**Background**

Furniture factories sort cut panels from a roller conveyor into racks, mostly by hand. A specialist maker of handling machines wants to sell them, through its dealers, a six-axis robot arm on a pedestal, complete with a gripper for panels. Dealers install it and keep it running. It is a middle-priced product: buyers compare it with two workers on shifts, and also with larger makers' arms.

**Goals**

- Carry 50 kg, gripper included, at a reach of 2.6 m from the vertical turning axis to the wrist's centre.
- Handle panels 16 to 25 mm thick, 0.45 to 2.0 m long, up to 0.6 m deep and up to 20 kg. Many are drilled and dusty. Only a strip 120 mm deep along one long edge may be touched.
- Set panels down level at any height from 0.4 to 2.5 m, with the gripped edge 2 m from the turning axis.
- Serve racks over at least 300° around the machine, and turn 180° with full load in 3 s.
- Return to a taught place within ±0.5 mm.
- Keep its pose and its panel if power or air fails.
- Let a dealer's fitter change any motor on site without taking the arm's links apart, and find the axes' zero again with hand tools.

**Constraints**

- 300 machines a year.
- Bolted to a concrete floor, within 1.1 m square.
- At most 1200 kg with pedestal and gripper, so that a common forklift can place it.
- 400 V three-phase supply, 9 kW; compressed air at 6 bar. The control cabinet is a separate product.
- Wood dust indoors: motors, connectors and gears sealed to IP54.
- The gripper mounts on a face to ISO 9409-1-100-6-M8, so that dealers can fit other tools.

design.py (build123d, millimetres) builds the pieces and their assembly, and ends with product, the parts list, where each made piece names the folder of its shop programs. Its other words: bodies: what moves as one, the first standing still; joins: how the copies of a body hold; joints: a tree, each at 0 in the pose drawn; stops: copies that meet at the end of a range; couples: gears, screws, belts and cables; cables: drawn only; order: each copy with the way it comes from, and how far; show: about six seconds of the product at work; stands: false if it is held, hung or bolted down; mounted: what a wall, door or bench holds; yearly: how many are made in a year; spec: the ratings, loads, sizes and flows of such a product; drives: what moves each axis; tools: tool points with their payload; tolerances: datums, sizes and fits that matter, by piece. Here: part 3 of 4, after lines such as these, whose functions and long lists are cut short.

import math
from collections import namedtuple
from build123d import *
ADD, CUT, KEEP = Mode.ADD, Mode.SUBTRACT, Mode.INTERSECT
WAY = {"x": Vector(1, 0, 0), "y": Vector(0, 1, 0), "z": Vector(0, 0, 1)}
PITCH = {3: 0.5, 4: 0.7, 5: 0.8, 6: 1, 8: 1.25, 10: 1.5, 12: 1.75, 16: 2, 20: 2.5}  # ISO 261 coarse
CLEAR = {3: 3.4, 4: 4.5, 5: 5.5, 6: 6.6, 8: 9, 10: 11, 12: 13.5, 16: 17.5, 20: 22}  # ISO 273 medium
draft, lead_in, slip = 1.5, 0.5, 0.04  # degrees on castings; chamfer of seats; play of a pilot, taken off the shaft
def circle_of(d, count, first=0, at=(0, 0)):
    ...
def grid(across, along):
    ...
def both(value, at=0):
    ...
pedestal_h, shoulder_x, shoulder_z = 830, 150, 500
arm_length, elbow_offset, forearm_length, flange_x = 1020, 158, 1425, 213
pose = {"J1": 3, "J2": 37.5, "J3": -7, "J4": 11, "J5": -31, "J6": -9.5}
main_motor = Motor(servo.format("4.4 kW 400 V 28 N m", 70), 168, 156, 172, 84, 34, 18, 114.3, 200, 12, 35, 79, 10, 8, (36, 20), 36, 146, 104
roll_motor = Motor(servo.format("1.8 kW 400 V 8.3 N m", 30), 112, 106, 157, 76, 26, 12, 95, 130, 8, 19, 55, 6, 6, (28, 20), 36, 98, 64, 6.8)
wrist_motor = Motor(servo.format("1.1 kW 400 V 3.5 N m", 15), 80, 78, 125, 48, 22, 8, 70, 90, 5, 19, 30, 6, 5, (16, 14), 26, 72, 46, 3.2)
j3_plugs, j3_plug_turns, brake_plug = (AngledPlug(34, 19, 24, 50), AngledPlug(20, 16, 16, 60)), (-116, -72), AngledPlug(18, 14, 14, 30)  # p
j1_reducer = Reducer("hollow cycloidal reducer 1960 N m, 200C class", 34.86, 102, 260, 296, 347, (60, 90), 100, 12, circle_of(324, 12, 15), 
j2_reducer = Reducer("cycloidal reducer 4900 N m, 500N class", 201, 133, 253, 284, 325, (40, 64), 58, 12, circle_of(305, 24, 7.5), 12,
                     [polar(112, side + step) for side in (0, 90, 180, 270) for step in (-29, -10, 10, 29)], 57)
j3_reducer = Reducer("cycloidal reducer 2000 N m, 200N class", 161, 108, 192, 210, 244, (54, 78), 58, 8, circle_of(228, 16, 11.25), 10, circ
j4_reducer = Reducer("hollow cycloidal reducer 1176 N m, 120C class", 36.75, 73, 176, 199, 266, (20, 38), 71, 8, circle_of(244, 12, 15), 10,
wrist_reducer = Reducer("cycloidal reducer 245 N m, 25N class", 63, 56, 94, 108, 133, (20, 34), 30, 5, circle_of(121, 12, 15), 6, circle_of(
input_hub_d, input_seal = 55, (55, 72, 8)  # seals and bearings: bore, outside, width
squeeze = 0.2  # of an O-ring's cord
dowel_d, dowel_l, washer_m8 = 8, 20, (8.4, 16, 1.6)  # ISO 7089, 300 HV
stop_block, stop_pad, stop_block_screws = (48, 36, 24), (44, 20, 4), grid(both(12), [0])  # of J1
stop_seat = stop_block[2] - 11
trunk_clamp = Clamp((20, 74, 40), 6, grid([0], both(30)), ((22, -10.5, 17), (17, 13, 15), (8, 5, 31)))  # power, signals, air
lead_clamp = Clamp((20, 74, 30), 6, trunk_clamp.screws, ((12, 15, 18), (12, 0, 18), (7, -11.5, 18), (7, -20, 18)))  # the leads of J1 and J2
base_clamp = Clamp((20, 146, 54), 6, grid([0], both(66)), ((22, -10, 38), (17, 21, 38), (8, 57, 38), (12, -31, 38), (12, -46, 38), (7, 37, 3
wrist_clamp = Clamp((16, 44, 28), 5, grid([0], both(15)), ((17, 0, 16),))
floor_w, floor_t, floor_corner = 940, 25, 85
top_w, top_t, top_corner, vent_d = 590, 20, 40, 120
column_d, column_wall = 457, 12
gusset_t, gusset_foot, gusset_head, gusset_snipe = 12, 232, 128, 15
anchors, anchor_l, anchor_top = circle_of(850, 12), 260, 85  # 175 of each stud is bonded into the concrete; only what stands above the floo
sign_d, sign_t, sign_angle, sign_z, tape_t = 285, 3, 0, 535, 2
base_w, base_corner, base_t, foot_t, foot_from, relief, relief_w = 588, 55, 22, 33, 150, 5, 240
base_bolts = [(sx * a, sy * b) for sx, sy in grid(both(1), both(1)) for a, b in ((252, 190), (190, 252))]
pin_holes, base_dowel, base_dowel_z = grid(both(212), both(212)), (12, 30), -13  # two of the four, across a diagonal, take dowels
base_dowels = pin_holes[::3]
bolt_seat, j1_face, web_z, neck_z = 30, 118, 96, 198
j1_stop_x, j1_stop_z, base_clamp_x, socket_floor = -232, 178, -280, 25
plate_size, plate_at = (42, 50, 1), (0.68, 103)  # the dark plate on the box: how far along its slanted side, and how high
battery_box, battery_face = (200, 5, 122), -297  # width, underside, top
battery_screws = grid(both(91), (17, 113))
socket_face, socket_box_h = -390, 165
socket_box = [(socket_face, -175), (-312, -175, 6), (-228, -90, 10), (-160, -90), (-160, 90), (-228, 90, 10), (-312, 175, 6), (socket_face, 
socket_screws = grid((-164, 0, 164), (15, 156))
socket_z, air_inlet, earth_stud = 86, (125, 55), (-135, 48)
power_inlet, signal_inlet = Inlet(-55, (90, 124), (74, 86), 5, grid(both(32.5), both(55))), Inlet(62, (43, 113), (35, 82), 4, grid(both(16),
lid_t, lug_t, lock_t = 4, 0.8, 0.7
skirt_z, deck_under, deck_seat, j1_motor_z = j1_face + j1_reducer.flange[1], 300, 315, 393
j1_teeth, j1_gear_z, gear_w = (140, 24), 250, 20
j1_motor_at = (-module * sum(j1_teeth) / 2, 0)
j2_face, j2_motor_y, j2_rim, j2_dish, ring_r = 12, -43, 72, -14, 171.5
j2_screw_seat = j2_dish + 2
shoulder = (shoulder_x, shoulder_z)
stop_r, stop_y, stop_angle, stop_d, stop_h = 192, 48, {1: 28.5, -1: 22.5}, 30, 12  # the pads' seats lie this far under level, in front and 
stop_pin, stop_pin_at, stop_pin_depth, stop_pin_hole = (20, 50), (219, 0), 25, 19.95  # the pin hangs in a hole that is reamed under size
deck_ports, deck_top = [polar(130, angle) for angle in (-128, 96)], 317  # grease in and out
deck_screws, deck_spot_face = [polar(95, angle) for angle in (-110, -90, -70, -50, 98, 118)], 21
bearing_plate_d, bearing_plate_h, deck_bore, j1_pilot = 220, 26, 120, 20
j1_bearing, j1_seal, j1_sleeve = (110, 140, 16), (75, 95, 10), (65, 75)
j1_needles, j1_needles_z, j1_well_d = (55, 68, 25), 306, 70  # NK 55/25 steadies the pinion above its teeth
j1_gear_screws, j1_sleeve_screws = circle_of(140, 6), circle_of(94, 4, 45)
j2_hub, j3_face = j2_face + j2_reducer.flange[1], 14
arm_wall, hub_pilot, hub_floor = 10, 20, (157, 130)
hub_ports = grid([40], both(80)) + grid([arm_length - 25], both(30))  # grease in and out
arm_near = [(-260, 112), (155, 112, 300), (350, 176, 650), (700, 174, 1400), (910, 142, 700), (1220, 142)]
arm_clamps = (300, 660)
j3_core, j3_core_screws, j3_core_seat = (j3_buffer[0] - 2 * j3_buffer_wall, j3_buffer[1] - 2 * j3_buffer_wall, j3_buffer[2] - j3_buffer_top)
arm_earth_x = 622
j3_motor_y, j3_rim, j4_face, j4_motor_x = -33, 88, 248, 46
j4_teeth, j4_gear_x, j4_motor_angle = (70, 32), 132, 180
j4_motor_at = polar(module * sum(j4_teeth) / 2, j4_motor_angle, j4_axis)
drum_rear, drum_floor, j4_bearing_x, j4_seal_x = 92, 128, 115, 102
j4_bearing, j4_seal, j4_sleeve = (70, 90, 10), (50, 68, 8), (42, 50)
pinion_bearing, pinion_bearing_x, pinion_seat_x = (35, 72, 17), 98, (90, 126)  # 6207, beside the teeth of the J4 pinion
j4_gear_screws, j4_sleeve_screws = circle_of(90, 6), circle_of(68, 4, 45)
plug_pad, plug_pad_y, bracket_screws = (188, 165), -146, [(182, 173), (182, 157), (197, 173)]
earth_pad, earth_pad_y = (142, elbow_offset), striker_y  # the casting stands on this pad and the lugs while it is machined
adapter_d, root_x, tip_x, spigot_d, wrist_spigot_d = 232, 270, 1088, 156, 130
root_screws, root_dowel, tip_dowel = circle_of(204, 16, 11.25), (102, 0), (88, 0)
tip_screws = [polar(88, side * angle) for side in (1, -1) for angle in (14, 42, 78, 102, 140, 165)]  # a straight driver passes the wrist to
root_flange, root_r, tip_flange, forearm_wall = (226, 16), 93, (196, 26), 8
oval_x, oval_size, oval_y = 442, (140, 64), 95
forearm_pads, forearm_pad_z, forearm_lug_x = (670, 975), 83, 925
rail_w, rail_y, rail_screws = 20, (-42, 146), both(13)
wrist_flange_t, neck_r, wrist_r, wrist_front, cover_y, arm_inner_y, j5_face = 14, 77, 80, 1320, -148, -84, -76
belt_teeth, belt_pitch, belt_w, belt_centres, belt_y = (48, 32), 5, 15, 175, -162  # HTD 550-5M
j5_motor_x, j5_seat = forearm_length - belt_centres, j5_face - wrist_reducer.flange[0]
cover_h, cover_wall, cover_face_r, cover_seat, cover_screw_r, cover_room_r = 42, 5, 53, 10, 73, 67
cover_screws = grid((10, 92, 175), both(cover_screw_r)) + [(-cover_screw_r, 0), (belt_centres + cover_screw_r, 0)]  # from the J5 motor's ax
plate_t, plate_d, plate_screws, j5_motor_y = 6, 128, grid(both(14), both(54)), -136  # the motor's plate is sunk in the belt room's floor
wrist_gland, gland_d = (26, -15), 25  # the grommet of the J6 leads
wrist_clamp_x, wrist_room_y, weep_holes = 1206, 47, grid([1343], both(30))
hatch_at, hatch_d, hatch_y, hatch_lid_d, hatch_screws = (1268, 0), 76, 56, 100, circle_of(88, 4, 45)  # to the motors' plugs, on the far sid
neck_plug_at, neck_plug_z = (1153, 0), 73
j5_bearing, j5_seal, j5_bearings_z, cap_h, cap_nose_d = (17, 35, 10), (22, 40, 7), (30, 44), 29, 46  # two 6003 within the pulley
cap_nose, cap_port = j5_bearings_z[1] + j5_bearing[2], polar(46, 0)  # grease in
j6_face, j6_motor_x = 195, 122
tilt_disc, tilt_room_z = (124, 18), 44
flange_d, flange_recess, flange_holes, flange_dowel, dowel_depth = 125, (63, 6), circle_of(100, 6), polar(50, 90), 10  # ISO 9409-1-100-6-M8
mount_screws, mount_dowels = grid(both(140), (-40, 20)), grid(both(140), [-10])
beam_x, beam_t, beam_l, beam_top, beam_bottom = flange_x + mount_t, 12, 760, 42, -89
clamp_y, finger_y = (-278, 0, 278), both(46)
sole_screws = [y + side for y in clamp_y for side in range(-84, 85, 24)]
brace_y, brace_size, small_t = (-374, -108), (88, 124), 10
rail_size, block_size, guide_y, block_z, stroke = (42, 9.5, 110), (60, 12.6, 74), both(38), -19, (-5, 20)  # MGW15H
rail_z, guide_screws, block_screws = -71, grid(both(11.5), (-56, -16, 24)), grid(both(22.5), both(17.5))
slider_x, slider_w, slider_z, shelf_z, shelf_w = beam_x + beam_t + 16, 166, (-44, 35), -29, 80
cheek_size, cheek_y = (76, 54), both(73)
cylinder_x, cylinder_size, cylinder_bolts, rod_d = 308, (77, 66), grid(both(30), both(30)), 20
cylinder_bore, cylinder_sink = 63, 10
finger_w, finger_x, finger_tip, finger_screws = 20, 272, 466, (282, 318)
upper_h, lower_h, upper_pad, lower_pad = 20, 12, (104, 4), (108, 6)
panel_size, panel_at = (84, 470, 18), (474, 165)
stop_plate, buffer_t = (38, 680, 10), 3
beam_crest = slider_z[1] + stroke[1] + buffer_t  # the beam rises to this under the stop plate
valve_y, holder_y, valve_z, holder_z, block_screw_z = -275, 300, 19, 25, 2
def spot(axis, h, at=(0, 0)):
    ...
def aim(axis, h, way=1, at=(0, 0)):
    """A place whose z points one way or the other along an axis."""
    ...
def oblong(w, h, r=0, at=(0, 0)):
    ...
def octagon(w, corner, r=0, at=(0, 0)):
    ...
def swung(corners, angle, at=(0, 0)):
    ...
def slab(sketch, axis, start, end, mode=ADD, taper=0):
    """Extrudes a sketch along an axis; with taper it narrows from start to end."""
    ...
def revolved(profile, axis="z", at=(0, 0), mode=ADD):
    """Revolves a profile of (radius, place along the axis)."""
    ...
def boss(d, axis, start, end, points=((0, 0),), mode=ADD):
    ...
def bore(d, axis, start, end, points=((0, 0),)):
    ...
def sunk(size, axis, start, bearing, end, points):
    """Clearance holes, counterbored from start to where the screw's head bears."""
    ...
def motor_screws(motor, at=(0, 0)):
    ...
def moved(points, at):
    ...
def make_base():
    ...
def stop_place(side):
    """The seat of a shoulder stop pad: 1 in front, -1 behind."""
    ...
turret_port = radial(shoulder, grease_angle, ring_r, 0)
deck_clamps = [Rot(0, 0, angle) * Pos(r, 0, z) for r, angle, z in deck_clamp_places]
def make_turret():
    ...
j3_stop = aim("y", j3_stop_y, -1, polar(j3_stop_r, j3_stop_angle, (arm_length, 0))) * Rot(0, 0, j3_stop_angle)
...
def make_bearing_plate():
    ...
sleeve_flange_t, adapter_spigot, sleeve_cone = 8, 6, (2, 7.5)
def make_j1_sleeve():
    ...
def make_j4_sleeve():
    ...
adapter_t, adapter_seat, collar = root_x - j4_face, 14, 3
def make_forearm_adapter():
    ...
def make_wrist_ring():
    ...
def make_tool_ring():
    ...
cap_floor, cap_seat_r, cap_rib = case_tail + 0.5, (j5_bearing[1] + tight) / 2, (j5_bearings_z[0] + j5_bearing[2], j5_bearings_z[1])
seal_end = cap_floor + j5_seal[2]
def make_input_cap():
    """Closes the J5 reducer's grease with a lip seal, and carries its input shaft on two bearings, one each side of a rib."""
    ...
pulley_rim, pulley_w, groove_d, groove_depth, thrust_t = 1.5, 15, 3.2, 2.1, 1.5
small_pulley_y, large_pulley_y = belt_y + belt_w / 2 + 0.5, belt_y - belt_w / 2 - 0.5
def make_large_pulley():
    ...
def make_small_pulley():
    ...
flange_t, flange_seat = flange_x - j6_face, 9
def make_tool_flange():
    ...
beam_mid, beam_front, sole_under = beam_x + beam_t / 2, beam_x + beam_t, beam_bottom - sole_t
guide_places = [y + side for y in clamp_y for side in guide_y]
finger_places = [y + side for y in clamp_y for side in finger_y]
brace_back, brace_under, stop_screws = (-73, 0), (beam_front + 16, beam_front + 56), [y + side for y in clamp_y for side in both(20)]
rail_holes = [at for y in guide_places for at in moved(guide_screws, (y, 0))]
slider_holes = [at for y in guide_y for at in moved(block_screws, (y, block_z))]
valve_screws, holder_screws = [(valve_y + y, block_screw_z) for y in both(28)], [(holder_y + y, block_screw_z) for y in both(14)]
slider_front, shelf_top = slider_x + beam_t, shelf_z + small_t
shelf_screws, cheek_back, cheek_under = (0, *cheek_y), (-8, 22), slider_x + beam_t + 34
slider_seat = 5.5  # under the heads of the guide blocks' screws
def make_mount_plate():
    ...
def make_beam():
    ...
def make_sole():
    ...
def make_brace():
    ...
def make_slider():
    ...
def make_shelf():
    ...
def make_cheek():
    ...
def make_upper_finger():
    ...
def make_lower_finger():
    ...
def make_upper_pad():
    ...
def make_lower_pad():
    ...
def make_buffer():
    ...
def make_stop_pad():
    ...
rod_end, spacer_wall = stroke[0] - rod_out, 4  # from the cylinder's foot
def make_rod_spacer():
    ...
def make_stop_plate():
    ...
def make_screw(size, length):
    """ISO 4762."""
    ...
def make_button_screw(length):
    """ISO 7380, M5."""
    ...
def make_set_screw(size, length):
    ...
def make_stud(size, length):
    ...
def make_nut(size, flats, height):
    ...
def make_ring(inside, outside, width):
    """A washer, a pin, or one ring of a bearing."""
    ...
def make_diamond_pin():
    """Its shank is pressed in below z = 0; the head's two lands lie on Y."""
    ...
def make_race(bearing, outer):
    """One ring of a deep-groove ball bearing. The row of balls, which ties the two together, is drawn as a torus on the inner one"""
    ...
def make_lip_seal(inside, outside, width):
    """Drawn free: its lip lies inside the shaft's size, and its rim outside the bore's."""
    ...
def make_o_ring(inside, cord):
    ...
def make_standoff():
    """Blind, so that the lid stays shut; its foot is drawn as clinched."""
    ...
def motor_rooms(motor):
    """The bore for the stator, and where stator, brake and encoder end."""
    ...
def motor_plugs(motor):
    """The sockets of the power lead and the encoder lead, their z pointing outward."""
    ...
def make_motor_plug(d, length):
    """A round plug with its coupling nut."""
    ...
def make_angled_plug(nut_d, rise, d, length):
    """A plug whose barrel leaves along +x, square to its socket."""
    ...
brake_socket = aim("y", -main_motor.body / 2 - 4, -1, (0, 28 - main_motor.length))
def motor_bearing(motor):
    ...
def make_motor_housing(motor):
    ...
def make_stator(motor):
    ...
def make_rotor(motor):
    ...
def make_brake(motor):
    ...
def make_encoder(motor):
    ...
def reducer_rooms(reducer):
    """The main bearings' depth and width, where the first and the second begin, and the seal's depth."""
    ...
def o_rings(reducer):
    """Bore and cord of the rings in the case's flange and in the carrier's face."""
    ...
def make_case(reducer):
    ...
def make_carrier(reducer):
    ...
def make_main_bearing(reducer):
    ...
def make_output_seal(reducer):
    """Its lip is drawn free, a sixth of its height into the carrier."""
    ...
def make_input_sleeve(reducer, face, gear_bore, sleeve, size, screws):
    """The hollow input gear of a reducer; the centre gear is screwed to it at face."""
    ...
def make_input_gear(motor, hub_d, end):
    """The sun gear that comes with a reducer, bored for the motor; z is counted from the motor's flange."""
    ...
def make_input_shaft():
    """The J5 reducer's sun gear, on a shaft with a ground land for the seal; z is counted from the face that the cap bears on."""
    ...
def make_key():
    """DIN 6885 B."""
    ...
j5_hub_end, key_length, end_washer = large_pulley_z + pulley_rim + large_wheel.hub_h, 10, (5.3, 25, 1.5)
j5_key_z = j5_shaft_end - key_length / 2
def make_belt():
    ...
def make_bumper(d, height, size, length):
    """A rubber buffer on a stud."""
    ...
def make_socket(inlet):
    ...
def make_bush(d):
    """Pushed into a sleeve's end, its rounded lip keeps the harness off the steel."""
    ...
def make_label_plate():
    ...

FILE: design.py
def make_fitting(d, length, thread, thread_l):
    """A round bulkhead plug or air fitting."""
    with BuildPart() as fitting:
        boss(thread, "z", -thread_l, 0)
        slab(circle_of(1.15 * d, 6), "z", 0, 6)
        revolved([(0, 6), (d / 2, 6), (d / 2, 0.6 * length), (0.42 * d, 0.62 * length), (0.38 * d, length), (0, length)])
    return fitting.part


def make_lug():
    """A ring terminal for M6, its barrel bent up."""
    with BuildPart() as lug:
        boss(12, "z", 0, lug_t)
        slab(oblong(12, 7, at=(8, 0)), "z", 0, lug_t)
        boss(7, "z", 0, 12, [(lug_reach, 0)])
        bore(6.4, "z", 0, lug_t)
    return lug.part


lug_reach = 13


def make_grommet():
    with BuildPart() as grommet:
        r = gland_d / 2
        revolved([(8.2, 2), (r + 1.5, 2), (r + 1.5, 0), (r + 0.2, 0), (r + 0.2, -11), (r - 0.8, -12), (8.2, -12)])
    return grommet.part


def make_block(size, screw, screws):
    """A terminal block or valve block, standing on z = 0."""
    with BuildPart() as block:
        slab(oblong(*size[:2], 4), "z", 0, size[2])
        chamfer(block.faces().sort_by(Axis.Z)[-1].edges(), 1.5)
        bore(CLEAR[screw], "z", 0, size[2], screws)
    return block.part


hose_d, holder_h = 28, 28


hose_elbow = (34, 19)  # where the hose leaves it: along the forearm, and off its wall


def make_hose_bulkhead():
    """An angled conduit fitting, which grips the lines that pass through it."""
    with BuildPart() as elbow:
        reach, height = hose_elbow
        add(make_fitting(30, height, 20, 20))
        boss(hose_d + 6, "x", -17, reach, [(0, height)])
        chamfer(elbow.edges().sort_by(Axis.X)[-1], 2)
    return elbow.part


def make_hose_clip():
    with BuildPart() as clip:
        slab(oblong(26, 26, 3), "z", 0, holder_h - 8)
        boss(hose_d + 14, "x", -14, 14, [(0, holder_h)])
        bore(hose_d + 5, "x", -16, 16, [(0, holder_h)])
        bore(5, "z", 0, 11)
    return clip.part


def make_harness_clamp(kind, threaded):
    """Its halves are drawn as one, without their rubber liner"""
    with BuildPart() as clamp:
        length, width, height = kind.size
        slab(oblong(length, width, 3), "z", 0, height)
        for d, y, z in kind.lines:
            bore(d + 0.5, "x", -length, length, [(y, z)])
        if threaded:
            bore(kind.screw, "z", 0, 14, kind.screws)
        else:
            sunk(kind.screw, "z", height, 10, 0, kind.screws)
    return clamp.part


def make_guide_rail():
    with BuildPart() as rail:
        w, h, length = rail_size
        slab([(0, -w / 2), (h - 4, -w / 2), (h - 3, 1 - w / 2), (h - 2, -w / 2), (h, -w / 2), (h, w / 2), (h - 2, w / 2), (h - 3, w / 2 - 1), (h - 4, w / 2), (0, w / 2)], "z", rail_z, rail_z + length)
        sunk(4, "x", h, h - 4.5, 0, guide_screws)
    return rail.part


def make_guide_block():
    with BuildPart() as block:
        (w, h, length), (rail_w, rail_h, _), top = block_size, rail_size, slider_x - beam_front
        r = rail_w / 2 + 0.05
        slab(oblong(h, w, at=(top - h / 2, 0)), "z", -length / 2, length / 2)
        slab([(0, -r), (rail_h - 4, -r), (rail_h - 3, 1 - r), (rail_h - 2, -r), (rail_h + 0.05, -r), (rail_h + 0.05, r), (rail_h - 2, r), (rail_h - 3, r - 1), (rail_h - 4, r), (0, r)], "z", -length, length, CUT)
        bore(4, "x", top, top - 5, block_screws)
    return block.part


piston_z, piston_h, cylinder_ports, port_h = 32, 14, ((-20, 16), (0, 52)), 16


def make_cylinder():
    with BuildPart() as cylinder:
        w, h = cylinder_size
        slab(octagon(w, 4, 3), "z", 0, h)
        for angle in (0, 90, 180, 270):
            for y in both(15):
                slab(swung(oblong(8, 4.5, 1, (w / 2, y)), angle), "z", 0, h, CUT)  # slots for reed switches
        sunk(6, "z", h, h - cylinder_sink, 0, cylinder_bolts)
        bore(cylinder_bore - 4, "z", h - 3, h)
        bore(cylinder_bore, "z", piston_z - stroke[1], piston_z + piston_h - stroke[0])
        bore(rod_d + 0.1, "z", 0, piston_z)
        for x, z in cylinder_ports:  # push-in elbows
            boss(9, "y", w / 2, w / 2 + 9, [(x, z)])
            boss(10, "z", z - 6, z + port_h, [(x, w / 2 + 9)])
    return cylinder.part


def make_piston_rod():
    with BuildPart() as rod:
        boss(rod_d, "z", rod_end, piston_z)
        boss(cylinder_bore - 0.1, "z", piston_z, piston_z + piston_h)
        bore(10, "z", rod_end, rod_end + 18)
    return rod.part


def make_panel():
    with BuildPart() as panel:
        slab(oblong(*panel_size[:2]), "z", 0, panel_size[2])
    return panel.part


# ---- Where the links stand ----
on_base = Pos(0, 0, pedestal_h)
on_turret = on_base * Rot(0, 0, pose["J1"])
on_arm = on_turret * Pos(shoulder_x, 0, shoulder_z) * Rot(0, pose["J2"] - 90, 0)
on_elbow = on_arm * Pos(arm_length, 0, 0) * Rot(0, pose["J3"] + 90, 0)
on_roll = on_elbow * Pos(0, 0, elbow_offset)
on_forearm = on_roll * Rot(pose["J4"], 0, 0)
on_tilt = on_forearm * Pos(forearm_length, 0, 0) * Rot(0, pose["J5"], 0)
on_tool = on_tilt * Rot(pose["J6"], 0, 0)


# ---- Where the parts stand in the links ----
j1_motor = on_turret * aim("z", j1_motor_z, -1, j1_motor_at)
j2_motor = on_turret * aim("y", j2_motor_y, 1, shoulder)
j3_motor = on_elbow * aim("y", j3_motor_y)
j4_motor = on_elbow * aim("x", j4_motor_x, 1, j4_motor_at)
j5_motor = on_forearm * aim("y", j5_motor_y, -1, (j5_motor_x, 0))
j6_motor = on_tilt * aim("x", j6_motor_x)
motors = {"Main": (main_motor, [j1_motor * Rot(0, 0, 90), j2_motor * Rot(0, 0, 180), j3_motor]), "Roll": (roll_motor, [j4_motor]), "Wrist": (wrist_motor, [j5_motor, j6_motor])}
j1_rotor, j4_rotor = j1_motor * Rot(0, 0, 180 / j1_teeth[1]), j4_motor * Rot(0, 0, 180 / j4_teeth[1])  # a gap of each pinion faces its gear
rotors = {"Main": [j1_rotor, j2_motor, j3_motor], "Roll": [j4_rotor], "Wrist": [j5_motor, j6_motor]}

j3_plug_places = [j3_motor * socket * Rot(0, 0, turn - 90) for socket, turn in zip(motor_plugs(main_motor), j3_plug_turns)]
brake_plugs = [place * brake_socket for place in motors["Main"][1]]

j5_hub = (forearm_length, 0)
reducers = {  # the places of the cases, and of the carriers
    "J1": (j1_reducer, [on_turret * aim("z", j1_face)], [on_base * aim("z", j1_face)]),
    "J2": (j2_reducer, [on_arm * aim("y", j2_face)], [on_turret * aim("y", j2_face, 1, shoulder)]),
    "J3": (j3_reducer, [on_arm * aim("y", j3_face, 1, (arm_length, 0))], [on_elbow * aim("y", j3_face)]),
    "J4": (j4_reducer, [on_roll * aim("x", j4_face, -1)], [on_forearm * aim("x", j4_face, -1)]),
    "Wrist": (wrist_reducer, [on_forearm * aim("y", j5_face, -1, j5_hub), on_tilt * aim("x", j6_face, -1)], [on_tilt * aim("y", j5_face, -1), on_tool * aim("x", j6_face, -1)]),
}
j2_input_end, j3_input_end, j6_input_end = j2_face + j2_reducer.length - 2 - j2_motor_y, j3_face + j3_reducer.length - 6 - j3_motor_y, 40
j1_plate = on_turret * Pos(0, 0, deck_under - bearing_plate_h)
hub_plugs = [on_arm * aim("y", y, 1, at) for at, y in zip(hub_ports, [hub_floor[0] + 12] * 2 + [arm_near[-1][1] + arm_wall] * 2)]
drum_plugs, deck_plugs = [on_elbow * place for place in drum_ports], [on_turret * Pos(*at, deck_top) for at in deck_ports]
base_clip, arm_clips = on_base * Pos(base_clamp_x, 0, socket_floor), [on_arm * on_far_wall(x) for x in arm_clamps]
deck_clip, lead_clip = (on_turret * place for place in deck_clamps)
elbow_clip, wrist_clip = on_elbow * drum_pads[2] * Rot(0, 0, 180), on_forearm * aim("y", wrist_room_y, -1, (wrist_clamp_x, 0))
j1_bushes = [on_base * aim("z", web_z - sleeve_flange_t, -1), on_base * aim("z", deck_seat + 3)]
j4_bushes = [on_forearm * aim("x", root_x + adapter_spigot + sleeve_flange_t), on_forearm * aim("x", drum_rear, -1)]
j1_stop_block, j3_stop_block = on_base * Pos(j1_stop_x, 0, j1_stop_z), on_arm * j3_stop
stop_pads = [j1_stop_block * aim("y", side * stop_block[1] / 2, side, (0, stop_block[2] / 2)) for side in (1, -1)]
box_side = Vector(socket_box[2][:2]) - Vector(socket_box[1][:2])
label_plate = on_base * Location(Plane(Vector(*socket_box[1][:2], relief) + box_side * plate_at[0], box_side, box_side.cross(WAY["z"]))) * Rot(-draft, 0, 0) * Pos(0, plate_at[1] - relief, 0)
flange_dowels = [on_forearm * aim("x", x - dowel_l / 2, 1, at) for x, at in ((root_x, root_dowel), (tip_x, tip_dowel))] + [on_tool * aim("x", beam_x - dowel_l / 2, 1, at) for at in mount_dowels]
flange_washers = [on_forearm * aim("x", x, 1, at) for x, points in ((root_x + root_flange[1], root_screws), (tip_x + wrist_flange_t, tip_screws)) for at in points]
pinion_race = j4_motor * Pos(0, 0, j4_journal[0])
j5_cap = on_forearm * aim("y", j5_face - wrist_reducer.flange[1], -1, j5_hub)
j5_bearings, j5_spacer = [j5_cap * Pos(0, 0, z) for z in j5_bearings_z], (j5_bearing[0] + 0.1, 22)
small_pulley, large_pulley = on_forearm * aim("y", small_pulley_y, -1, (j5_motor_x, 0)), on_forearm * aim("y", large_pulley_y, 1, j5_hub)
pulley_ends = [j5_cap * Pos(0, 0, j5_hub_end), small_pulley * Pos(0, 0, pulley_w)]
wrist_cover, hatch = on_forearm * aim("y", cover_y, -1, (j5_motor_x, 0)), on_forearm * aim("y", hatch_y, 1, hatch_at)
wrist_plugs = [j5_cap * Pos(*cap_port, cap_h), *(on_tilt * place for place in tilt_ports)]
battery_lid, socket_plate = on_base * aim("y", battery_face, -1), on_base * aim("x", socket_face - lid_t)
board = battery_lid * Pos(0, board_z, lid_t - post_h) * Rot(0, 180, 0)
earths = [socket_plate * Pos(*earth_stud, lid_t), on_elbow * aim("y", earth_pad_y, 1, earth_pad) * Rot(0, 0, -90), on_arm * on_far_wall(arm_earth_x) * Pos(0, 0, -arm_wall) * Rot(0, 180, 0)]
power_socket, signal_socket = (socket_plate * aim("z", 0, -1, (inlet.y, socket_z)) for inlet in (power_inlet, signal_inlet))
couplers = {coupler: on_elbow * aim("x", bracket_x[0] + bracket_t, 1, coupler.at) for coupler in (power_coupler, *signal_couplers)}
hose_rail = on_forearm * Pos(forearm_pads[1], 0, forearm_pad_z + rail_w / 2)
hose_bulkhead = on_forearm * aim("y", oval_y, 1, (oval_x, 0)) * Rot(0, 0, 25)
wide_washer = (5.3, 15, 1.2)  # ISO 7093, to bridge the rail's slot
rail_washers = [hose_rail * aim("z", rail_w / 2, 1, (0, y)) for y in rail_screws] + [hose_rail * aim("z", -rail_w / 2, -1, (0, hose_seat_y))]
hose_clip = hose_rail * Pos(0, hose_seat_y, rail_w / 2)
valve, valve_size = on_tool * aim("x", beam_x, -1, (valve_y, valve_z)), (72, 76, 30)
hose_end, hose_end_size = on_tool * aim("x", beam_x, -1, (holder_y, holder_z)), (44, 80, 42)
clamps = [on_tool * Pos(0, y, 0) for y in clamp_y]
lower_top = beam_bottom + lower_h

# ---- Screws: thread, length, and the places of their heads ----
# Class 12.9, all set with threadlocker, which also seals those that go through into grease; it and the sealant under motors, sleeves and lids are not drawn
Fixing = namedtuple("Fixing", "size length places")


def fixing(size, length, frames, axis, head, way, points=((0, 0),)):
    """Heads bear at head along the axis, and the shanks point that way."""
    return Fixing(size, length, [frame * aim(axis, head, -way, point) for frame in (frames if isinstance(frames, list) else [frames]) for point in points])


def motor_fixing(motor, length, place):
    return fixing(motor.screw, length, place, "z", -motor.flange, 1, motor_screws(motor))


def case_fixing(key, length, head, way, k=0):
    reducer, cases, _ = reducers[key]
    return fixing(reducer.case_screw, length, cases[k], "z", head, way, reducer.case_holes)


def carrier_fixing(key, length, grip, k=0):
    reducer, _, carriers = reducers[key]
    return fixing(reducer.carrier_screw, length, carriers[k], "z", -grip, 1, reducer.carrier_holes)


fixings = {
    "Base bolt": fixing(20, 50, on_base, "z", bolt_seat, -1, base_bolts),
    "Lid screw": fixing(5, 12, battery_lid, "z", lid_t, -1, battery_screws),
    "Board screw": fixing(3, 6, board, "z", 1.6, -1, board_posts),
    "Socket plate screw": fixing(5, 12, socket_plate, "z", 0, 1, socket_screws),
    "Power socket screw": fixing(power_inlet.screw, 12, power_socket, "z", 5, -1, power_inlet.screws),
    "Signal socket screw": fixing(signal_inlet.screw, 10, signal_socket, "z", 5, -1, signal_inlet.screws),
    "Base clamp screw": fixing(6, 25, base_clip, "z", relief + 7 - socket_floor, 1, base_clamp.screws),
    "J1 stop screw": fixing(10, 30, j1_stop_block, "z", stop_seat, -1, stop_block_screws),
    "Earth screw": fixing(6, 16, socket_plate, "z", 0, 1, [earth_stud]),
    "J1 carrier screw": carrier_fixing("J1", 45, j1_face - web_z),
    "J1 case screw": case_fixing("J1", 50, j1_reducer.flange[0], 1),
    "J1 gear screw": fixing(6, 25, on_turret, "z", j1_gear_z + gear_seat, -1, j1_gear_screws),
    "J1 sleeve screw": fixing(5, 20, on_base, "z", web_z - sleeve_flange_t, 1, j1_sleeve_screws),
    "Deck screw": fixing(10, 35, on_turret, "z", deck_seat, -1, deck_screws),
    "J1 motor screw": motor_fixing(main_motor, 35, j1_motor),
    "J1 pinion screw": fixing(8, 80, j1_rotor, "z", j1_pinion_end, -1),
    "J2 carrier screw": carrier_fixing("J2", 45, j2_face - j2_screw_seat),
    "J2 case screw": case_fixing("J2", 45, j2_reducer.flange[0], 1),
    "J2 motor screw": motor_fixing(main_motor, 35, j2_motor),
    "J2 input screw": fixing(8, 120, j2_motor, "z", j2_input_end, -1),

    "Deck clamp screw": fixing(6, 20, [deck_clip, lead_clip], "z", 10, -1, trunk_clamp.screws),
    "Arm clamp screw": fixing(6, 20, arm_clips, "z", -arm_wall, 1, trunk_clamp.screws),
    "Arm earth screw": fixing(6, 12, earths[2], "z", lock_t + lug_t, -1),
    "J3 stop screw": fixing(8, 20, j3_stop_block, "z", j3_core_seat, -1, j3_core_screws),
    "J3 carrier screw": carrier_fixing("J3", 45, j3_face - j3_motor_y - 20),
    "J3 case screw": case_fixing("J3", 40, j3_reducer.flange[0], 1),
    "J3 motor screw": motor_fixing(main_motor, 35, j3_motor),
    "J3 input screw": fixing(8, 80, j3_motor, "z", j3_input_end, -1),
    "J4 case screw": case_fixing("J4", 35, j4_reducer.flange[0], 1),
    "J4 carrier screw": carrier_fixing("J4", 30, adapter_seat),
    "J4 gear screw": fixing(5, 25, on_roll, "x", j4_gear_x + gear_w - gear_seat, 1, j4_gear_screws),
    "J4 sleeve screw": fixing(5, 16, on_forearm, "x", root_x + adapter_spigot + sleeve_flange_t, -1, j4_sleeve_screws),
    "J4 motor screw": motor_fixing(roll_motor, 25, j4_motor),
    "J4 pinion screw": fixing(6, 65, j4_rotor, "z", j4_pinion_end, -1),
    "Elbow earth screw": fixing(6, 12, earths[1], "z", lock_t + lug_t, -1),
    "Bracket screw": fixing(5, 12, on_elbow, "y", plug_pad_y - bracket_t, 1, bracket_screws),
    "Elbow clamp screw": fixing(6, 20, elbow_clip, "z", 10, -1, trunk_clamp.screws),
    "Forearm screw": fixing(8, 35, on_forearm, "x", root_x + root_flange[1] + washer_m8[2], -1, root_screws),
    "Rail screw": fixing(5, 35, hose_rail, "z", rail_w / 2 + wide_washer[2], -1, [(0, y) for y in rail_screws]),
    "Clip screw": fixing(5, 30, hose_rail, "z", -rail_w / 2 - wide_washer[2], 1, [(0, hose_seat_y)]),
    "Wrist screw": fixing(8, 30, on_forearm, "x", tip_x + wrist_flange_t + washer_m8[2], -1, tip_screws),
    "Wrist clamp screw": fixing(5, 20, wrist_clip, "z", -8, 1, wrist_clamp.screws),
    "Hatch screw": fixing(4, 10, hatch, "z", hatch_t, -1, hatch_screws),
    "J5 case screw": case_fixing("Wrist", 55, wrist_reducer.flange[1] + cap_h, -1),
    "J5 carrier screw": carrier_fixing("Wrist", 30, tilt_disc[1]),
    "J5 motor screw": motor_fixing(wrist_motor, 16, j5_motor),
    "Motor plate screw": fixing(5, 16, j5_motor, "z", plate_t, -1, plate_screws),
    "Cover screw": fixing(5, 20, wrist_cover, "z", cover_seat, -1, cover_screws),
    "J6 case screw": case_fixing("Wrist", 25, wrist_reducer.flange[0], 1, 1),
    "J6 carrier screw": carrier_fixing("Wrist", 20, flange_seat, 1),
    "J6 motor screw": motor_fixing(wrist_motor, 16, j6_motor),
    "J6 input screw": fixing(5, 20, j6_motor, "z", j6_input_end, -1),
    "Flange screw": fixing(8, 20, on_tool, "x", flange_x + 6, -1, flange_holes),
    "Mount screw": fixing(8, 25, on_tool, "x", beam_front, -1, mount_screws),
    "Sole screw": fixing(6, 25, on_tool, "z", sole_under, 1, grid([beam_mid], sole_screws)),
    "Brace back screw": fixing(5, 16, on_tool, "x", beam_x + 6, 1, grid(brace_y, brace_back)),
    "Brace foot screw": fixing(5, 20, on_tool, "z", sole_under, 1, grid(brace_under, brace_y)),
    "Guide screw": fixing(4, 16, on_tool, "x", beam_front + rail_size[1] - 4.5, -1, rail_holes),
    "Lower finger screw": fixing(6, 20, on_tool, "z", sole_under, 1, grid(finger_screws, finger_places)),
    "Rod screw": fixing(10, 80, clamps, "z", sole_under, 1, [(cylinder_x, 0)]),
    "Stop screw": fixing(5, 20, on_tool, "z", beam_crest + stop_plate[2], -1, grid([beam_mid], stop_screws)),
    "Valve screw": fixing(4, 40, on_tool, "x", beam_x - valve_size[2], 1, valve_screws),
    "Hose end screw": fixing(4, 50, on_tool, "x", beam_x - hose_end_size[2], 1, holder_screws),
    "Block fixing screw": fixing(4, 10, clamps, "x", slider_x + slider_seat, -1, slider_holes),
    "Slider screw": fixing(5, 20, clamps, "x", slider_x, 1, grid(shelf_screws, [shelf_z + small_t / 2]) + grid(cheek_y, cheek_back)),
    "Cheek screw": fixing(5, 20, clamps, "z", shelf_z, 1, grid([cheek_under], cheek_y)),
    "Cylinder screw": fixing(6, 65, clamps, "z", shelf_top + cylinder_size[1] - cylinder_sink, -1, moved(cylinder_bolts, (cylinder_x, 0))),
    "Upper finger screw": fixing(6, 20, clamps, "z", shelf_top, -1, grid(finger_screws, finger_y)),
}


def copies(part, places):
    return [place * part for place in places]


def screws(name):
    size, length, places = fixings[name]
    return copies(make_screw(size, length), places)


def motor_parts(key, make):
    motor, places = motors[key]
    return copies(make(motor), rotors[key] if make is make_rotor else places)


def motor_bearings(key):
    motor, places = motors[key]
    _, front, _, back, _ = motor_rooms(motor)
    return copies(make_ring(*motor_bearing(motor)), [place * Pos(0, 0, z) for place in places for z in (front, back - 8)])


def plugs(key, k):
    """The straight plugs; those of J3 are angled."""
    motor, places = motors[key]
    return copies(make_motor_plug(motor.plugs[k], motor.plug_l), [place * motor_plugs(motor)[k] for place in places if place is not j3_motor])


def coupler_bodies(*kinds):
    return [couplers[kind] * make_fitting(kind.d, kind.length, kind.thread, coupler_tail) for kind in kinds]


def coupler_nuts(*kinds):
    return [couplers[kind] * Pos(0, 0, -bracket_t - 6) * make_nut(kind.thread, kind.nut, 6) for kind in kinds]


def reducer_parts(key, make):
    reducer, cases, carriers = reducers[key]
    heights = {make_main_bearing: reducer_rooms(reducer)[2:4], make_output_seal: [6]}.get(make, [0])
    return copies(make(reducer), [place * Pos(0, 0, z) for place in (carriers if make is make_carrier else cases) for z in heights])


def reducer_rings(key, k):
    """The O-rings of the cases (0) or of the carriers (1), drawn free on the floors of their grooves."""
    reducer, *places = reducers[key]
    inside, cord = o_rings(reducer)[k]
    sunk_by = (0.5 - squeeze) * cord
    return copies(make_o_ring(inside, cord), [place * Pos(0, 0, sunk_by if k else reducer.flange[1] - sunk_by) for place in places[k]])


def upright(x, y, z, t):
    """The place of a plate of thickness t that stands along the fingers."""
    return aim("y", y + t / 2, -1, (x, z))


if __name__ == "__main__":
    assembly = Compound(children=[
        Location() * make_floor_plate(),  # Floor plate-1
        Pos(0, 0, floor_t) * make_column(),  # Column-1
        *copies(make_gusset(), [Rot(0, 0, angle) * upright(column_d / 2, 0, floor_t, gusset_t) for angle in (45, 135, 225, 315)]),  # Gusset
        Pos(0, 0, pedestal_h - top_t) * make_top_plate(),  # Top plate-1
        *copies(make_stud(20, anchor_top), [aim("z", 0, -1, at) for at in anchors]),  # Anchor stud
        *copies(make_ring(21, 37, 3), [Pos(*at, floor_t) for at in anchors]),  # Anchor washer
        *copies(make_nut(20, 30, 18), [Pos(*at, floor_t + 3) for at in anchors]),  # Anchor nut
        Rot(0, 0, sign_angle) * Pos(0, 0, sign_z) * make_sign_tape(),  # Sign tape-1
        Rot(0, 0, sign_angle) * aim("x", column_d / 2 + tape_t, 1, (0, sign_z)) * make_sign(),  # Sign-1

        on_base * make_base(),  # Base-1
        on_base * Pos(*base_dowels[0], base_dowel_z) * make_ring(0, *base_dowel),  # Base dowel-1
        on_base * Pos(base_dowels[1]) * Rot(0, 0, 45) * make_diamond_pin(),  # Base diamond pin-1
        label_plate * make_label_plate(),  # Rating plate-1
        base_clip * make_harness_clamp(base_clamp, True),  # Base clamp-1
        j1_stop_block * make_stop_block(),  # Stop block-1
        *copies(make_stop_pad(), stop_pads),  # Stop pad
        battery_lid * make_battery_lid(),  # Battery lid-1
        *copies(make_standoff(), [board * Pos(*at, -post_h) for at in board_posts]),  # Board post
        board * make_battery_board(),  # Battery board-1
        socket_plate * make_socket_plate(),  # Socket plate-1
        power_socket * make_socket(power_inlet),  # Power socket-1
        signal_socket * make_socket(signal_inlet),  # Signal socket-1
        socket_plate * aim("z", 0, -1, air_inlet) * make_fitting(18, 26, 12, 14),  # Air inlet-1
        socket_plate * Pos(*air_inlet, lid_t) * make_nut(12, 18, 6),  # Inlet nut-1
        *copies(make_ring(6.4, 11, lock_t), earths),  # Earth lock washer
        *copies(make_lug(), [place * Pos(0, 0, lock_t) for place in earths]),  # Earth lug
        earths[0] * Pos(0, 0, lock_t + lug_t) * make_nut(6, 10, 5.2),  # Earth nut-1
        on_base * Pos(0, 0, web_z) * make_j1_sleeve(),  # J1 sleeve-1
        *copies(make_bush(j1_sleeve[0]), j1_bushes),  # J1 bush

        on_turret * make_turret(),  # Turret-1
        reducers["J1"][1][0] * make_input_sleeve(j1_reducer, j1_gear_z - j1_face, j1_gear_bore, j1_sleeve, 6, j1_gear_screws),  # J1 input gear-1
        on_turret * Pos(0, 0, j1_gear_z) * make_j1_gear(),  # J1 gear-1
        j1_rotor * make_j1_pinion(),  # J1 pinion-1
        on_turret * Pos(*j1_motor_at, j1_needles_z) * make_ring(j1_needles[0] + slip, *j1_needles[1:]),  # J1 needle bearing-1
        on_turret * aim("z", skirt_z + stop_pin_depth, -1, stop_pin_at) * make_ring(0, *stop_pin),  # J1 stop pin-1
        j1_plate * make_bearing_plate(),  # Bearing plate-1
        j1_plate * make_race(j1_bearing, True),  # J1 bearing outer-1
        j1_plate * make_race(j1_bearing, False),  # J1 bearing inner-1
        j1_plate * Pos(0, 0, plate_top - 4) * Rot(180, 0, 0) * make_lip_seal(*j1_seal),  # J1 sleeve seal-1
        *copies(make_lip_seal(*input_seal), [place * Pos(0, 0, 20 - input_seal[2]) for place in (j1_motor, j2_motor, j3_motor)]),  # Input seal
        *copies(make_bumper(stop_d, stop_h, 8, 12), [on_turret * stop_place(side) for side in (1, -1)]),  # Shoulder bumper
        *copies(make_set_screw(12, 12), [on_turret * turret_port, *deck_plugs]),  # Turret plug
        deck_clip * make_harness_clamp(trunk_clamp, False),  # Trunk clamp-1
        lead_clip * make_harness_clamp(lead_clamp, False),  # Lead clamp-1

        on_arm * make_upper_arm(),  # Upper arm-1
        *copies(make_set_screw(8, 8), hub_plugs),  # Hub plug
        j3_stop_block * make_stop_core(),  # Stop core-1
        j3_stop_block * make_stop_cap(),  # Stop cap-1
        *copies(make_harness_clamp(trunk_clamp, True), arm_clips),  # Arm clamp
        j2_motor * make_input_gear(main_motor, input_hub_d, j2_input_end),  # J2 input gear-1
        j3_motor * make_input_gear(main_motor, input_hub_d, j3_input_end),  # J3 input gear-1

        on_elbow * make_elbow_housing(),  # Elbow housing-1
        *copies(make_set_screw(8, 8), drum_plugs),  # Drum plug
        reducers["J4"][1][0] * make_input_sleeve(j4_reducer, j4_face - j4_gear_x - gear_w, j4_gear_bore, j4_sleeve, 5, j4_gear_screws),  # J4 input gear-1
        on_roll * aim("x", j4_gear_x + gear_w, -1) * make_j4_gear(),  # J4 gear-1
        j4_rotor * make_j4_pinion(),  # J4 pinion-1
        pinion_race * make_race(pinion_bearing, True),  # Pinion bearing outer-1
        pinion_race * make_race(pinion_bearing, False),  # Pinion bearing inner-1
        on_roll * aim("x", j4_bearing_x) * make_race(j4_bearing, True),  # J4 bearing outer-1
        on_roll * aim("x", j4_bearing_x) * make_race(j4_bearing, False),  # J4 bearing inner-1
        on_roll * aim("x", j4_seal_x) * make_lip_seal(*j4_seal),  # J4 sleeve seal-1
        on_elbow * make_plug_bracket(),  # Plug bracket-1
        *coupler_bodies(power_coupler),  # Power coupler
        *coupler_nuts(power_coupler),  # Power coupler nut
        *coupler_bodies(*signal_couplers),  # Signal coupler
        *coupler_nuts(*signal_couplers),  # Signal coupler nut
        elbow_clip * make_harness_clamp(trunk_clamp, False),  # Trunk clamp-2

        on_forearm * aim("x", j4_face) * make_forearm_adapter(),  # Forearm adapter-1
        on_forearm * aim("x", root_x + adapter_spigot, -1) * make_j4_sleeve(),  # J4 sleeve-1
        *copies(make_bush(j4_sleeve[0]), j4_bushes),  # J4 bush
        on_forearm * make_forearm(),  # Forearm-1
        *copies(make_ring(0, dowel_d, dowel_l), flange_dowels),  # Dowel
        *copies(make_ring(*washer_m8), flange_washers),  # Flange washer
        *copies(make_set_screw(5, 6), [on_forearm * Pos(forearm_pads[0], y, forearm_pad_z) for y in rail_screws]),  # Pad plug
        hose_bulkhead * make_hose_bulkhead(),  # Hose bulkhead-1
        hose_rail * make_hose_rail(),  # Hose rail-1
        *copies(make_ring(*wide_washer), rail_washers),  # Rail washer
        hose_clip * make_hose_clip(),  # Hose clip-1
        on_forearm * aim("x", tip_x - 7.8) * make_wrist_ring(),  # Wrist ring-1

        on_forearm * make_wrist_body(),  # Wrist body-1
        wrist_clip * make_harness_clamp(wrist_clamp, True),  # Wrist clamp-1
        hatch * make_hatch_lid(),  # Hatch lid-1
        on_forearm * Pos(*neck_plug_at, neck_plug_z) * make_set_screw(8, 8),  # Neck plug-1
        on_forearm * aim("x", wrist_front, 1, wrist_gland) * make_grommet(),  # Wrist grommet-1
        j5_cap * make_input_cap(),  # Input cap-1
        j5_cap * Pos(0, 0, seal_end) * Rot(180, 0, 0) * make_lip_seal(*j5_seal),  # J5 seal-1
        j5_cap * Pos(0, 0, cap_rib[0]) * make_ring(*j5_spacer, cap_rib[1] - cap_rib[0]),  # Bearing spacer-1
        j5_cap * Pos(0, 0, cap_nose) * make_ring(*j5_spacer, thrust_t),  # Pulley spacer-1
        *copies(make_race(j5_bearing, True), j5_bearings),  # J5 bearing outer
        *copies(make_race(j5_bearing, False), j5_bearings),  # J5 bearing inner
        j5_cap * make_input_shaft(),  # J5 input gear-1
        j5_cap * Pos(j5_bearing[0] / 2 - 3, 0, j5_key_z) * make_key(),  # Pulley key-1
        j5_motor * make_motor_plate(),  # Motor plate-1
        small_pulley * make_small_pulley(),  # Small pulley-1
        large_pulley * make_large_pulley(),  # Large pulley-1
        *copies(make_ring(*end_washer), pulley_ends),  # Pulley washer
        *copies(make_button_screw(12), [place * Pos(0, 0, end_washer[2]) for place in pulley_ends]),  # Pulley screw
        on_forearm * Pos(j5_motor_x, belt_y, 0) * make_belt(),  # Belt-1
        on_forearm * Pos(j5_motor_x, cover_y, 0) * make_wrist_cover(),  # Wrist cover-1
        on_tilt * make_tilt_housing(),  # Tilt housing-1
        *copies(make_set_screw(6, 6), wrist_plugs),  # Wrist plug
        j6_motor * make_input_gear(wrist_motor, wrist_reducer.bore - 1, j6_input_end),  # J6 input gear-1
        on_tool * aim("x", j6_face) * make_tool_flange(),  # Tool flange-1

        on_tool * aim("x", flange_x - flange_recess[1]) * make_tool_ring(),  # Tool ring-1
        on_tool * aim("x", flange_x - dowel_depth, 1, flange_dowel) * make_ring(0, 8, 20),  # Tool dowel-1
        on_tool * aim("x", flange_x) * make_mount_plate(),  # Mount plate-1
        on_tool * aim("x", beam_x) * make_beam(),  # Beam-1
        on_tool * Pos(0, 0, sole_under) * make_sole(),  # Sole-1
        *copies(make_brace(), [on_tool * upright(beam_front, y, beam_bottom, small_t) for y in brace_y]),  # Brace
        *copies(make_guide_rail(), [on_tool * Pos(beam_front, y, 0) for y in guide_places]),  # Guide rail
        *copies(make_guide_block(), [on_tool * Pos(beam_front, y, block_z) for y in guide_places]),  # Guide block
        *copies(make_slider(), [place * aim("x", slider_x) for place in clamps]),  # Slider
        *copies(make_shelf(), [place * Pos(0, 0, shelf_z) for place in clamps]),  # Shelf
        *copies(make_cheek(), [place * upright(slider_front, y, shelf_top, small_t) for place in clamps for y in cheek_y]),  # Cheek
        *copies(make_cylinder(), [place * Pos(cylinder_x, 0, shelf_top) for place in clamps]),  # Cylinder
        *copies(make_piston_rod(), [place * Pos(cylinder_x, 0, shelf_top) for place in clamps]),  # Piston rod
        *copies(make_rod_spacer(), [place * Pos(cylinder_x, 0, beam_bottom) for place in clamps]),  # Rod spacer
        *copies(make_upper_finger(), [on_tool * upright(0, y, shelf_z - upper_h, finger_w) for y in finger_places]),  # Upper finger
        *copies(make_lower_finger(), [on_tool * upright(0, y, beam_bottom, finger_w) for y in finger_places]),  # Lower finger
        *copies(make_upper_pad(), [on_tool * Pos(finger_tip - upper_pad[0] / 2, y, shelf_z - upper_h - upper_pad[1]) for y in finger_places]),  # Upper pad
        *copies(make_lower_pad(), [on_tool * Pos(finger_tip - lower_pad[0] / 2, y, lower_top) for y in finger_places]),  # Lower pad
        on_tool * Pos(0, 0, beam_crest) * make_stop_plate(),  # Stop plate-1
        *copies(make_buffer(), [place * Pos(slider_x + 5, 0, beam_crest - buffer_t) for place in clamps]),  # Buffer
        valve * make_block(valve_size, 4, [(y - valve_y, valve_z - z) for y, z in valve_screws]),  # Valve block-1
        hose_end * make_block(hose_end_size, 4, [(y - holder_y, holder_z - z) for y, z in holder_screws]),  # Hose end-1
        on_tool * Pos(*panel_at, lower_top + lower_pad[1]) * make_panel(),  # Panel-1

        *motor_parts("Main", make_motor_housing),  # Main motor
        *motor_parts("Main", make_stator),  # Main stator
        *motor_parts("Main", make_rotor),  # Main rotor
        *motor_parts("Main", make_brake),  # Main brake
        *motor_parts("Main", make_encoder),  # Main encoder
        *motor_bearings("Main"),  # Main motor bearing
        *motor_parts("Roll", make_motor_housing),  # Roll motor
        *motor_parts("Roll", make_stator),  # Roll stator
        *motor_parts("Roll", make_rotor),  # Roll rotor
        *motor_parts("Roll", make_brake),  # Roll brake
        *motor_parts("Roll", make_encoder),  # Roll encoder
        *motor_bearings("Roll"),  # Roll motor bearing
        *motor_parts("Wrist", make_motor_housing),  # Wrist motor
        *motor_parts("Wrist", make_stator),  # Wrist stator
        *motor_parts("Wrist", make_rotor),  # Wrist rotor
        *motor_parts("Wrist", make_brake),  # Wrist brake
        *motor_parts("Wrist", make_encoder),  # Wrist encoder
        *motor_bearings("Wrist"),  # Wrist motor bearing
        *plugs("Main", 0),  # Main power plug
        *plugs("Main", 1),  # Main encoder plug
        j3_plug_places[0] * make_angled_plug(*j3_plugs[0]),  # Angled power plug-1
        j3_plug_places[1] * make_angled_plug(*j3_plugs[1]),  # Angled encoder plug-1
        *copies(make_angled_plug(*brake_plug), brake_plugs),  # Brake plug
        *plugs("Roll", 0),  # Roll power plug
        *plugs("Roll", 1),  # Roll encoder plug
        *plugs("Wrist", 0),  # Wrist power plug
        *plugs("Wrist", 1),  # Wrist encoder plug
        *reducer_parts("J1", make_case),  # J1 reducer case
        *reducer_parts("J1", make_carrier),  # J1 reducer carrier
        *reducer_parts("J1", make_main_bearing),  # J1 main bearing
        *reducer_parts("J1", make_output_seal),  # J1 output seal
        *reducer_parts("J2", make_case),  # J2 reducer case
        *reducer_parts("J2", make_carrier),  # J2 reducer carrier
        *reducer_parts("J2", make_main_bearing),  # J2 main bearing
        *reducer_parts("J2", make_output_seal),  # J2 output seal
        *reducer_parts("J3", make_case),  # J3 reducer case
        *reducer_parts("J3", make_carrier),  # J3 reducer carrier
        *reducer_parts("J3", make_main_bearing),  # J3 main bearing
        *reducer_parts("J3", make_output_seal),  # J3 output seal
        *reducer_parts("J4", make_case),  # J4 reducer case
        *reducer_parts("J4", make_carrier),  # J4 reducer carrier
        *reducer_parts("J4", make_main_bearing),  # J4 main bearing
        *reducer_parts("J4", make_output_seal),  # J4 output seal
        *reducer_parts("Wrist", make_case),  # Wrist reducer case
        *reducer_parts("Wrist", make_carrier),  # Wrist reducer carrier
        *reducer_parts("Wrist", make_main_bearing),  # Wrist main bearing
        *reducer_parts("Wrist", make_output_seal),  # Wrist output seal
        *reducer_rings("J1", 0),  # J1 case O-ring
        *reducer_rings("J1", 1),  # J1 carrier O-ring
        *reducer_rings("J2", 0),  # J2 case O-ring
        *reducer_rings("J2", 1),  # J2 carrier O-ring
        *reducer_rings("J3", 0),  # J3 case O-ring
        *reducer_rings("J3", 1),  # J3 carrier O-ring
        *reducer_rings("J4", 0),  # J4 case O-ring
        *reducer_rings("J4", 1),  # J4 carrier O-ring
        *reducer_rings("Wrist", 0),  # Wrist case O-ring
        *reducer_rings("Wrist", 1),  # Wrist carrier O-ring

        *screws("Base bolt"),  # Base bolt
        *screws("Lid screw"),  # Lid screw
        *screws("Board screw"),  # Board screw
        *screws("Socket plate screw"),  # Socket plate screw
        *screws("Power socket screw"),  # Power socket screw
        *screws("Signal socket screw"),  # Signal socket screw
        *screws("Base clamp screw"),  # Base clamp screw
        *screws("J1 stop screw"),  # J1 stop screw
        *screws("Earth screw"),  # Earth screw
        *screws("J1 carrier screw"),  # J1 carrier screw
        *screws("J1 case screw"),  # J1 case screw
        *screws("J1 gear screw"),  # J1 gear screw
        *screws("J1 sleeve screw"),  # J1 sleeve screw
        *screws("Deck screw"),  # Deck screw
        *screws("J1 motor screw"),  # J1 motor screw
        *screws("J1 pinion screw"),  # J1 pinion screw
        *screws("J2 carrier screw"),  # J2 carrier screw
        *screws("J2 case screw"),  # J2 case screw
        *screws("J2 motor screw"),  # J2 motor screw
        *screws("J2 input screw"),  # J2 input screw
        *screws("Deck clamp screw"),  # Deck clamp screw
        *screws("Arm clamp screw"),  # Arm clamp screw
        *screws("Arm earth screw"),  # Arm earth screw
        *screws("J3 stop screw"),  # J3 stop screw
        *screws("J3 carrier screw"),  # J3 carrier screw
        *screws("J3 case screw"),  # J3 case screw
        *screws("J3 motor screw"),  # J3 motor screw
        *screws("J3 input screw"),  # J3 input screw
        *screws("J4 case screw"),  # J4 case screw
        *screws("J4 carrier screw"),  # J4 carrier screw
        *screws("J4 gear screw"),  # J4 gear screw
        *screws("J4 sleeve screw"),  # J4 sleeve screw
        *screws("J4 motor screw"),  # J4 motor screw
        *screws("J4 pinion screw"),  # J4 pinion screw
        *screws("Elbow earth screw"),  # Elbow earth screw
        *screws("Bracket screw"),  # Bracket screw
        *screws("Elbow clamp screw"),  # Elbow clamp screw
        *screws("Forearm screw"),  # Forearm screw
        *screws("Rail screw"),  # Rail screw
        *screws("Clip screw"),  # Clip screw
        *screws("Wrist screw"),  # Wrist screw
        *screws("Wrist clamp screw"),  # Wrist clamp screw
        *screws("Hatch screw"),  # Hatch screw
        *screws("J5 case screw"),  # J5 case screw
        *screws("J5 carrier screw"),  # J5 carrier screw
        *screws("J5 motor screw"),  # J5 motor screw
        *screws("Motor plate screw"),  # Motor plate screw
        *screws("Cover screw"),  # Cover screw
        *screws("J6 case screw"),  # J6 case screw
        *screws("J6 carrier screw"),  # J6 carrier screw
        *screws("J6 motor screw"),  # J6 motor screw
        *screws("J6 input screw"),  # J6 input screw
        *screws("Flange screw"),  # Flange screw
        *screws("Mount screw"),  # Mount screw
        *screws("Sole screw"),  # Sole screw
        *screws("Brace back screw"),  # Brace back screw
        *screws("Brace foot screw"),  # Brace foot screw
        *screws("Guide screw"),  # Guide screw
        *screws("Lower finger screw"),  # Lower finger screw
        *screws("Rod screw"),  # Rod screw
        *screws("Stop screw"),  # Stop screw
        *screws("Valve screw"),  # Valve screw
        *screws("Hose end screw"),  # Hose end screw
        *screws("Block fixing screw"),  # Block fixing screw
        *screws("Slider screw"),  # Slider screw
        *screws("Cheek screw"),  # Cheek screw
        *screws("Cylinder screw"),  # Cylinder screw
        *screws("Upper finger screw"),  # Upper finger screw
    ])

# ---- The product ----
YELLOW, WHITE, ALUMINIUM = "#f5b000 paint", "#e8e8e4 paint", "aluminium"


def named(piece, *numbers):
    return [f"{piece}-{k}" for k in numbers]


def every(*pieces):
    return [f"{piece}-{k + 1}" for piece in pieces for k in range(len(fixings[piece].places) if piece in fixings else COUNT.get(piece, 1))]


def share(k, *pieces):
    """The copies that belong to clamp k."""
    return [name for piece in pieces for all_ in [every(piece)] for name in all_[k * len(all_) // 3:(k + 1) * len(all_) // 3]]


COUNT = {"Gusset": 4, "Anchor stud": 12, "Anchor washer": 12, "Anchor nut": 12, "Board post": 4, "Hub plug": 4, "Shoulder bumper": 2, "J1 bush": 2, "J4 bush": 2, "J5 bearing outer": 2,
         "J5 bearing inner": 2, "Brace": 2, "Guide rail": 6, "Guide block": 6, "Slider": 3, "Shelf": 3, "Cheek": 6, "Cylinder": 3, "Piston rod": 3, "Rod spacer": 3, "Upper finger": 6, "Lower finger": 6,
         "Upper pad": 6, "Lower pad": 6, "Signal coupler": 2, "Signal coupler nut": 2, "Buffer": 3, "Turret plug": 3, "Drum plug": 2, "Pad plug": 2, "Arm clamp": 2, "Rail washer": 3, "Flange washer": len(flange_washers)}
MOTOR_OF = {"J1": ("Main", 1), "J2": ("Main", 2), "J3": ("Main", 3), "J4": ("Roll", 1), "J5": ("Wrist", 1), "J6": ("Wrist", 2)}
REDUCER_OF = {"J1": ("J1", 1), "J2": ("J2", 1), "J3": ("J3", 1), "J4": ("J4", 1), "J5": ("Wrist", 1), "J6": ("Wrist", 2)}


def motor_of(axis):
    key, k = MOTOR_OF[axis]
    leads = [f"Angled {lead} plug-1" if axis == "J3" else f"{key} {lead} plug-{k}" for lead in ("power", "encoder")] + [f"Brake plug-{k}"] * (key == "Main")
    return [f"{key} {part}-{k}" for part in ("motor", "stator", "brake", "encoder")] + leads + named(f"{key} motor bearing", 2 * k - 1, 2 * k)


def rotor_of(axis):
    return ["{} rotor-{}".format(*MOTOR_OF[axis])]


def case_of(axis):
    key, k = REDUCER_OF[axis]
    return [f"{key} reducer case-{k}", f"{key} output seal-{k}", *named(f"{key} main bearing", 2 * k - 1, 2 * k)]


def carrier_of(axis):
    return ["{} reducer carrier-{}".format(*REDUCER_OF[axis])]


def rings_of(axis):
    key, k = REDUCER_OF[axis]
    return [f"{key} case O-ring-{k}", f"{key} carrier O-ring-{k}"]


def point(frame, *at):
    return [round(v, 3) for v in (frame * Pos(*at)).position]


def toward(frame, *way):
    return [round(v, 6) for v in ((frame * Pos(*way)).position - frame.position).normalized()]


def made(material, finish, **more):
    return {"material": material, "finish": finish, **more}


def bought(name, material, finish, grams=None, **more):
    return {"bought": name, "material": material, "finish": finish, **({"grams": round(grams)} if grams else {}), **more}


def threads(size, start, end, points=((0, 0),), male=False, axis="z", pitch=None):
    return [{"male": male, "d": size, "pitch": pitch or PITCH[size], "from": list(spot(axis, start, at)), "to": list(spot(axis, end, at))} for at in points]


def reducer_name(reducer):
    return f"{reducer.name}, {reducer.ratio}:1"


iron, light, plate_steel, alloy, gear_steel = "ductile iron", "aluminium A356", "mild steel S235", "aluminium 6061-T6", "alloy steel 42CrMo4"
pieces = {
    **{name: made(plate_steel, WHITE) for name in ("Floor plate", "Column", "Gusset", "Top plate")},
    "Sign": made("acrylic", "white plastic"),
    **{name: made(iron, YELLOW) for name in ("Base", "Turret", "Upper arm", "Elbow housing", "Tilt housing")},
    **{name: made(light, YELLOW) for name in ("Forearm", "Wrist body", "Wrist cover")},
    **{name: made(plate_steel, YELLOW) for name in ("Battery lid", "Socket plate", "Hatch lid")},
    "Battery board": made("FR4", "green plastic"),
    **{name: made(plate_steel, "zinc steel") for name in ("Motor plate", "Stop block", "Stop core", "Rod spacer")},
    "Plug bracket": made(plate_steel, "black paint"),
    "Stop cap": made("rubber NBR", "#45474c rubber"),
    **{name: made(gear_steel, "steel") for name in ("J1 gear", "J1 pinion", "J4 gear", "J4 pinion")},
    "Tool flange": made(gear_steel, "blackened steel"),
    **{name: made("steel C45", "blackened steel") for name in ("J1 sleeve", "J4 sleeve")},
    **{name: made("steel C45", YELLOW) for name in ("Bearing plate", "Forearm adapter")},
    **{name: made(alloy, ALUMINIUM) for name in ("Wrist ring", "Tool ring", "Input cap", "Large pulley", "Small pulley", "Mount plate", "Beam", "Sole", "Brace", "Slider", "Shelf", "Cheek",
                                                 "Upper finger", "Stop plate")},
    "Lower finger": made("aluminium 7075-T6", ALUMINIUM),
    "Hose rail": made("aluminium 6063-T6", ALUMINIUM),
    **{name: made("rubber", "#b5a43c rubber") for name in ("Upper pad", "Lower pad")},
    "Buffer": made("rubber", "#2a5caa rubber"),
    "Stop pad": made("rubber", "black rubber"),
}
for name, piece in pieces.items():
    piece["folder"] = name.lower().replace(" ", "_")

painted = ("Deck screw", "J2 carrier screw", "J4 case screw", "Forearm screw", "Wrist screw", "J6 case screw", "Lid screw", "Hatch screw")
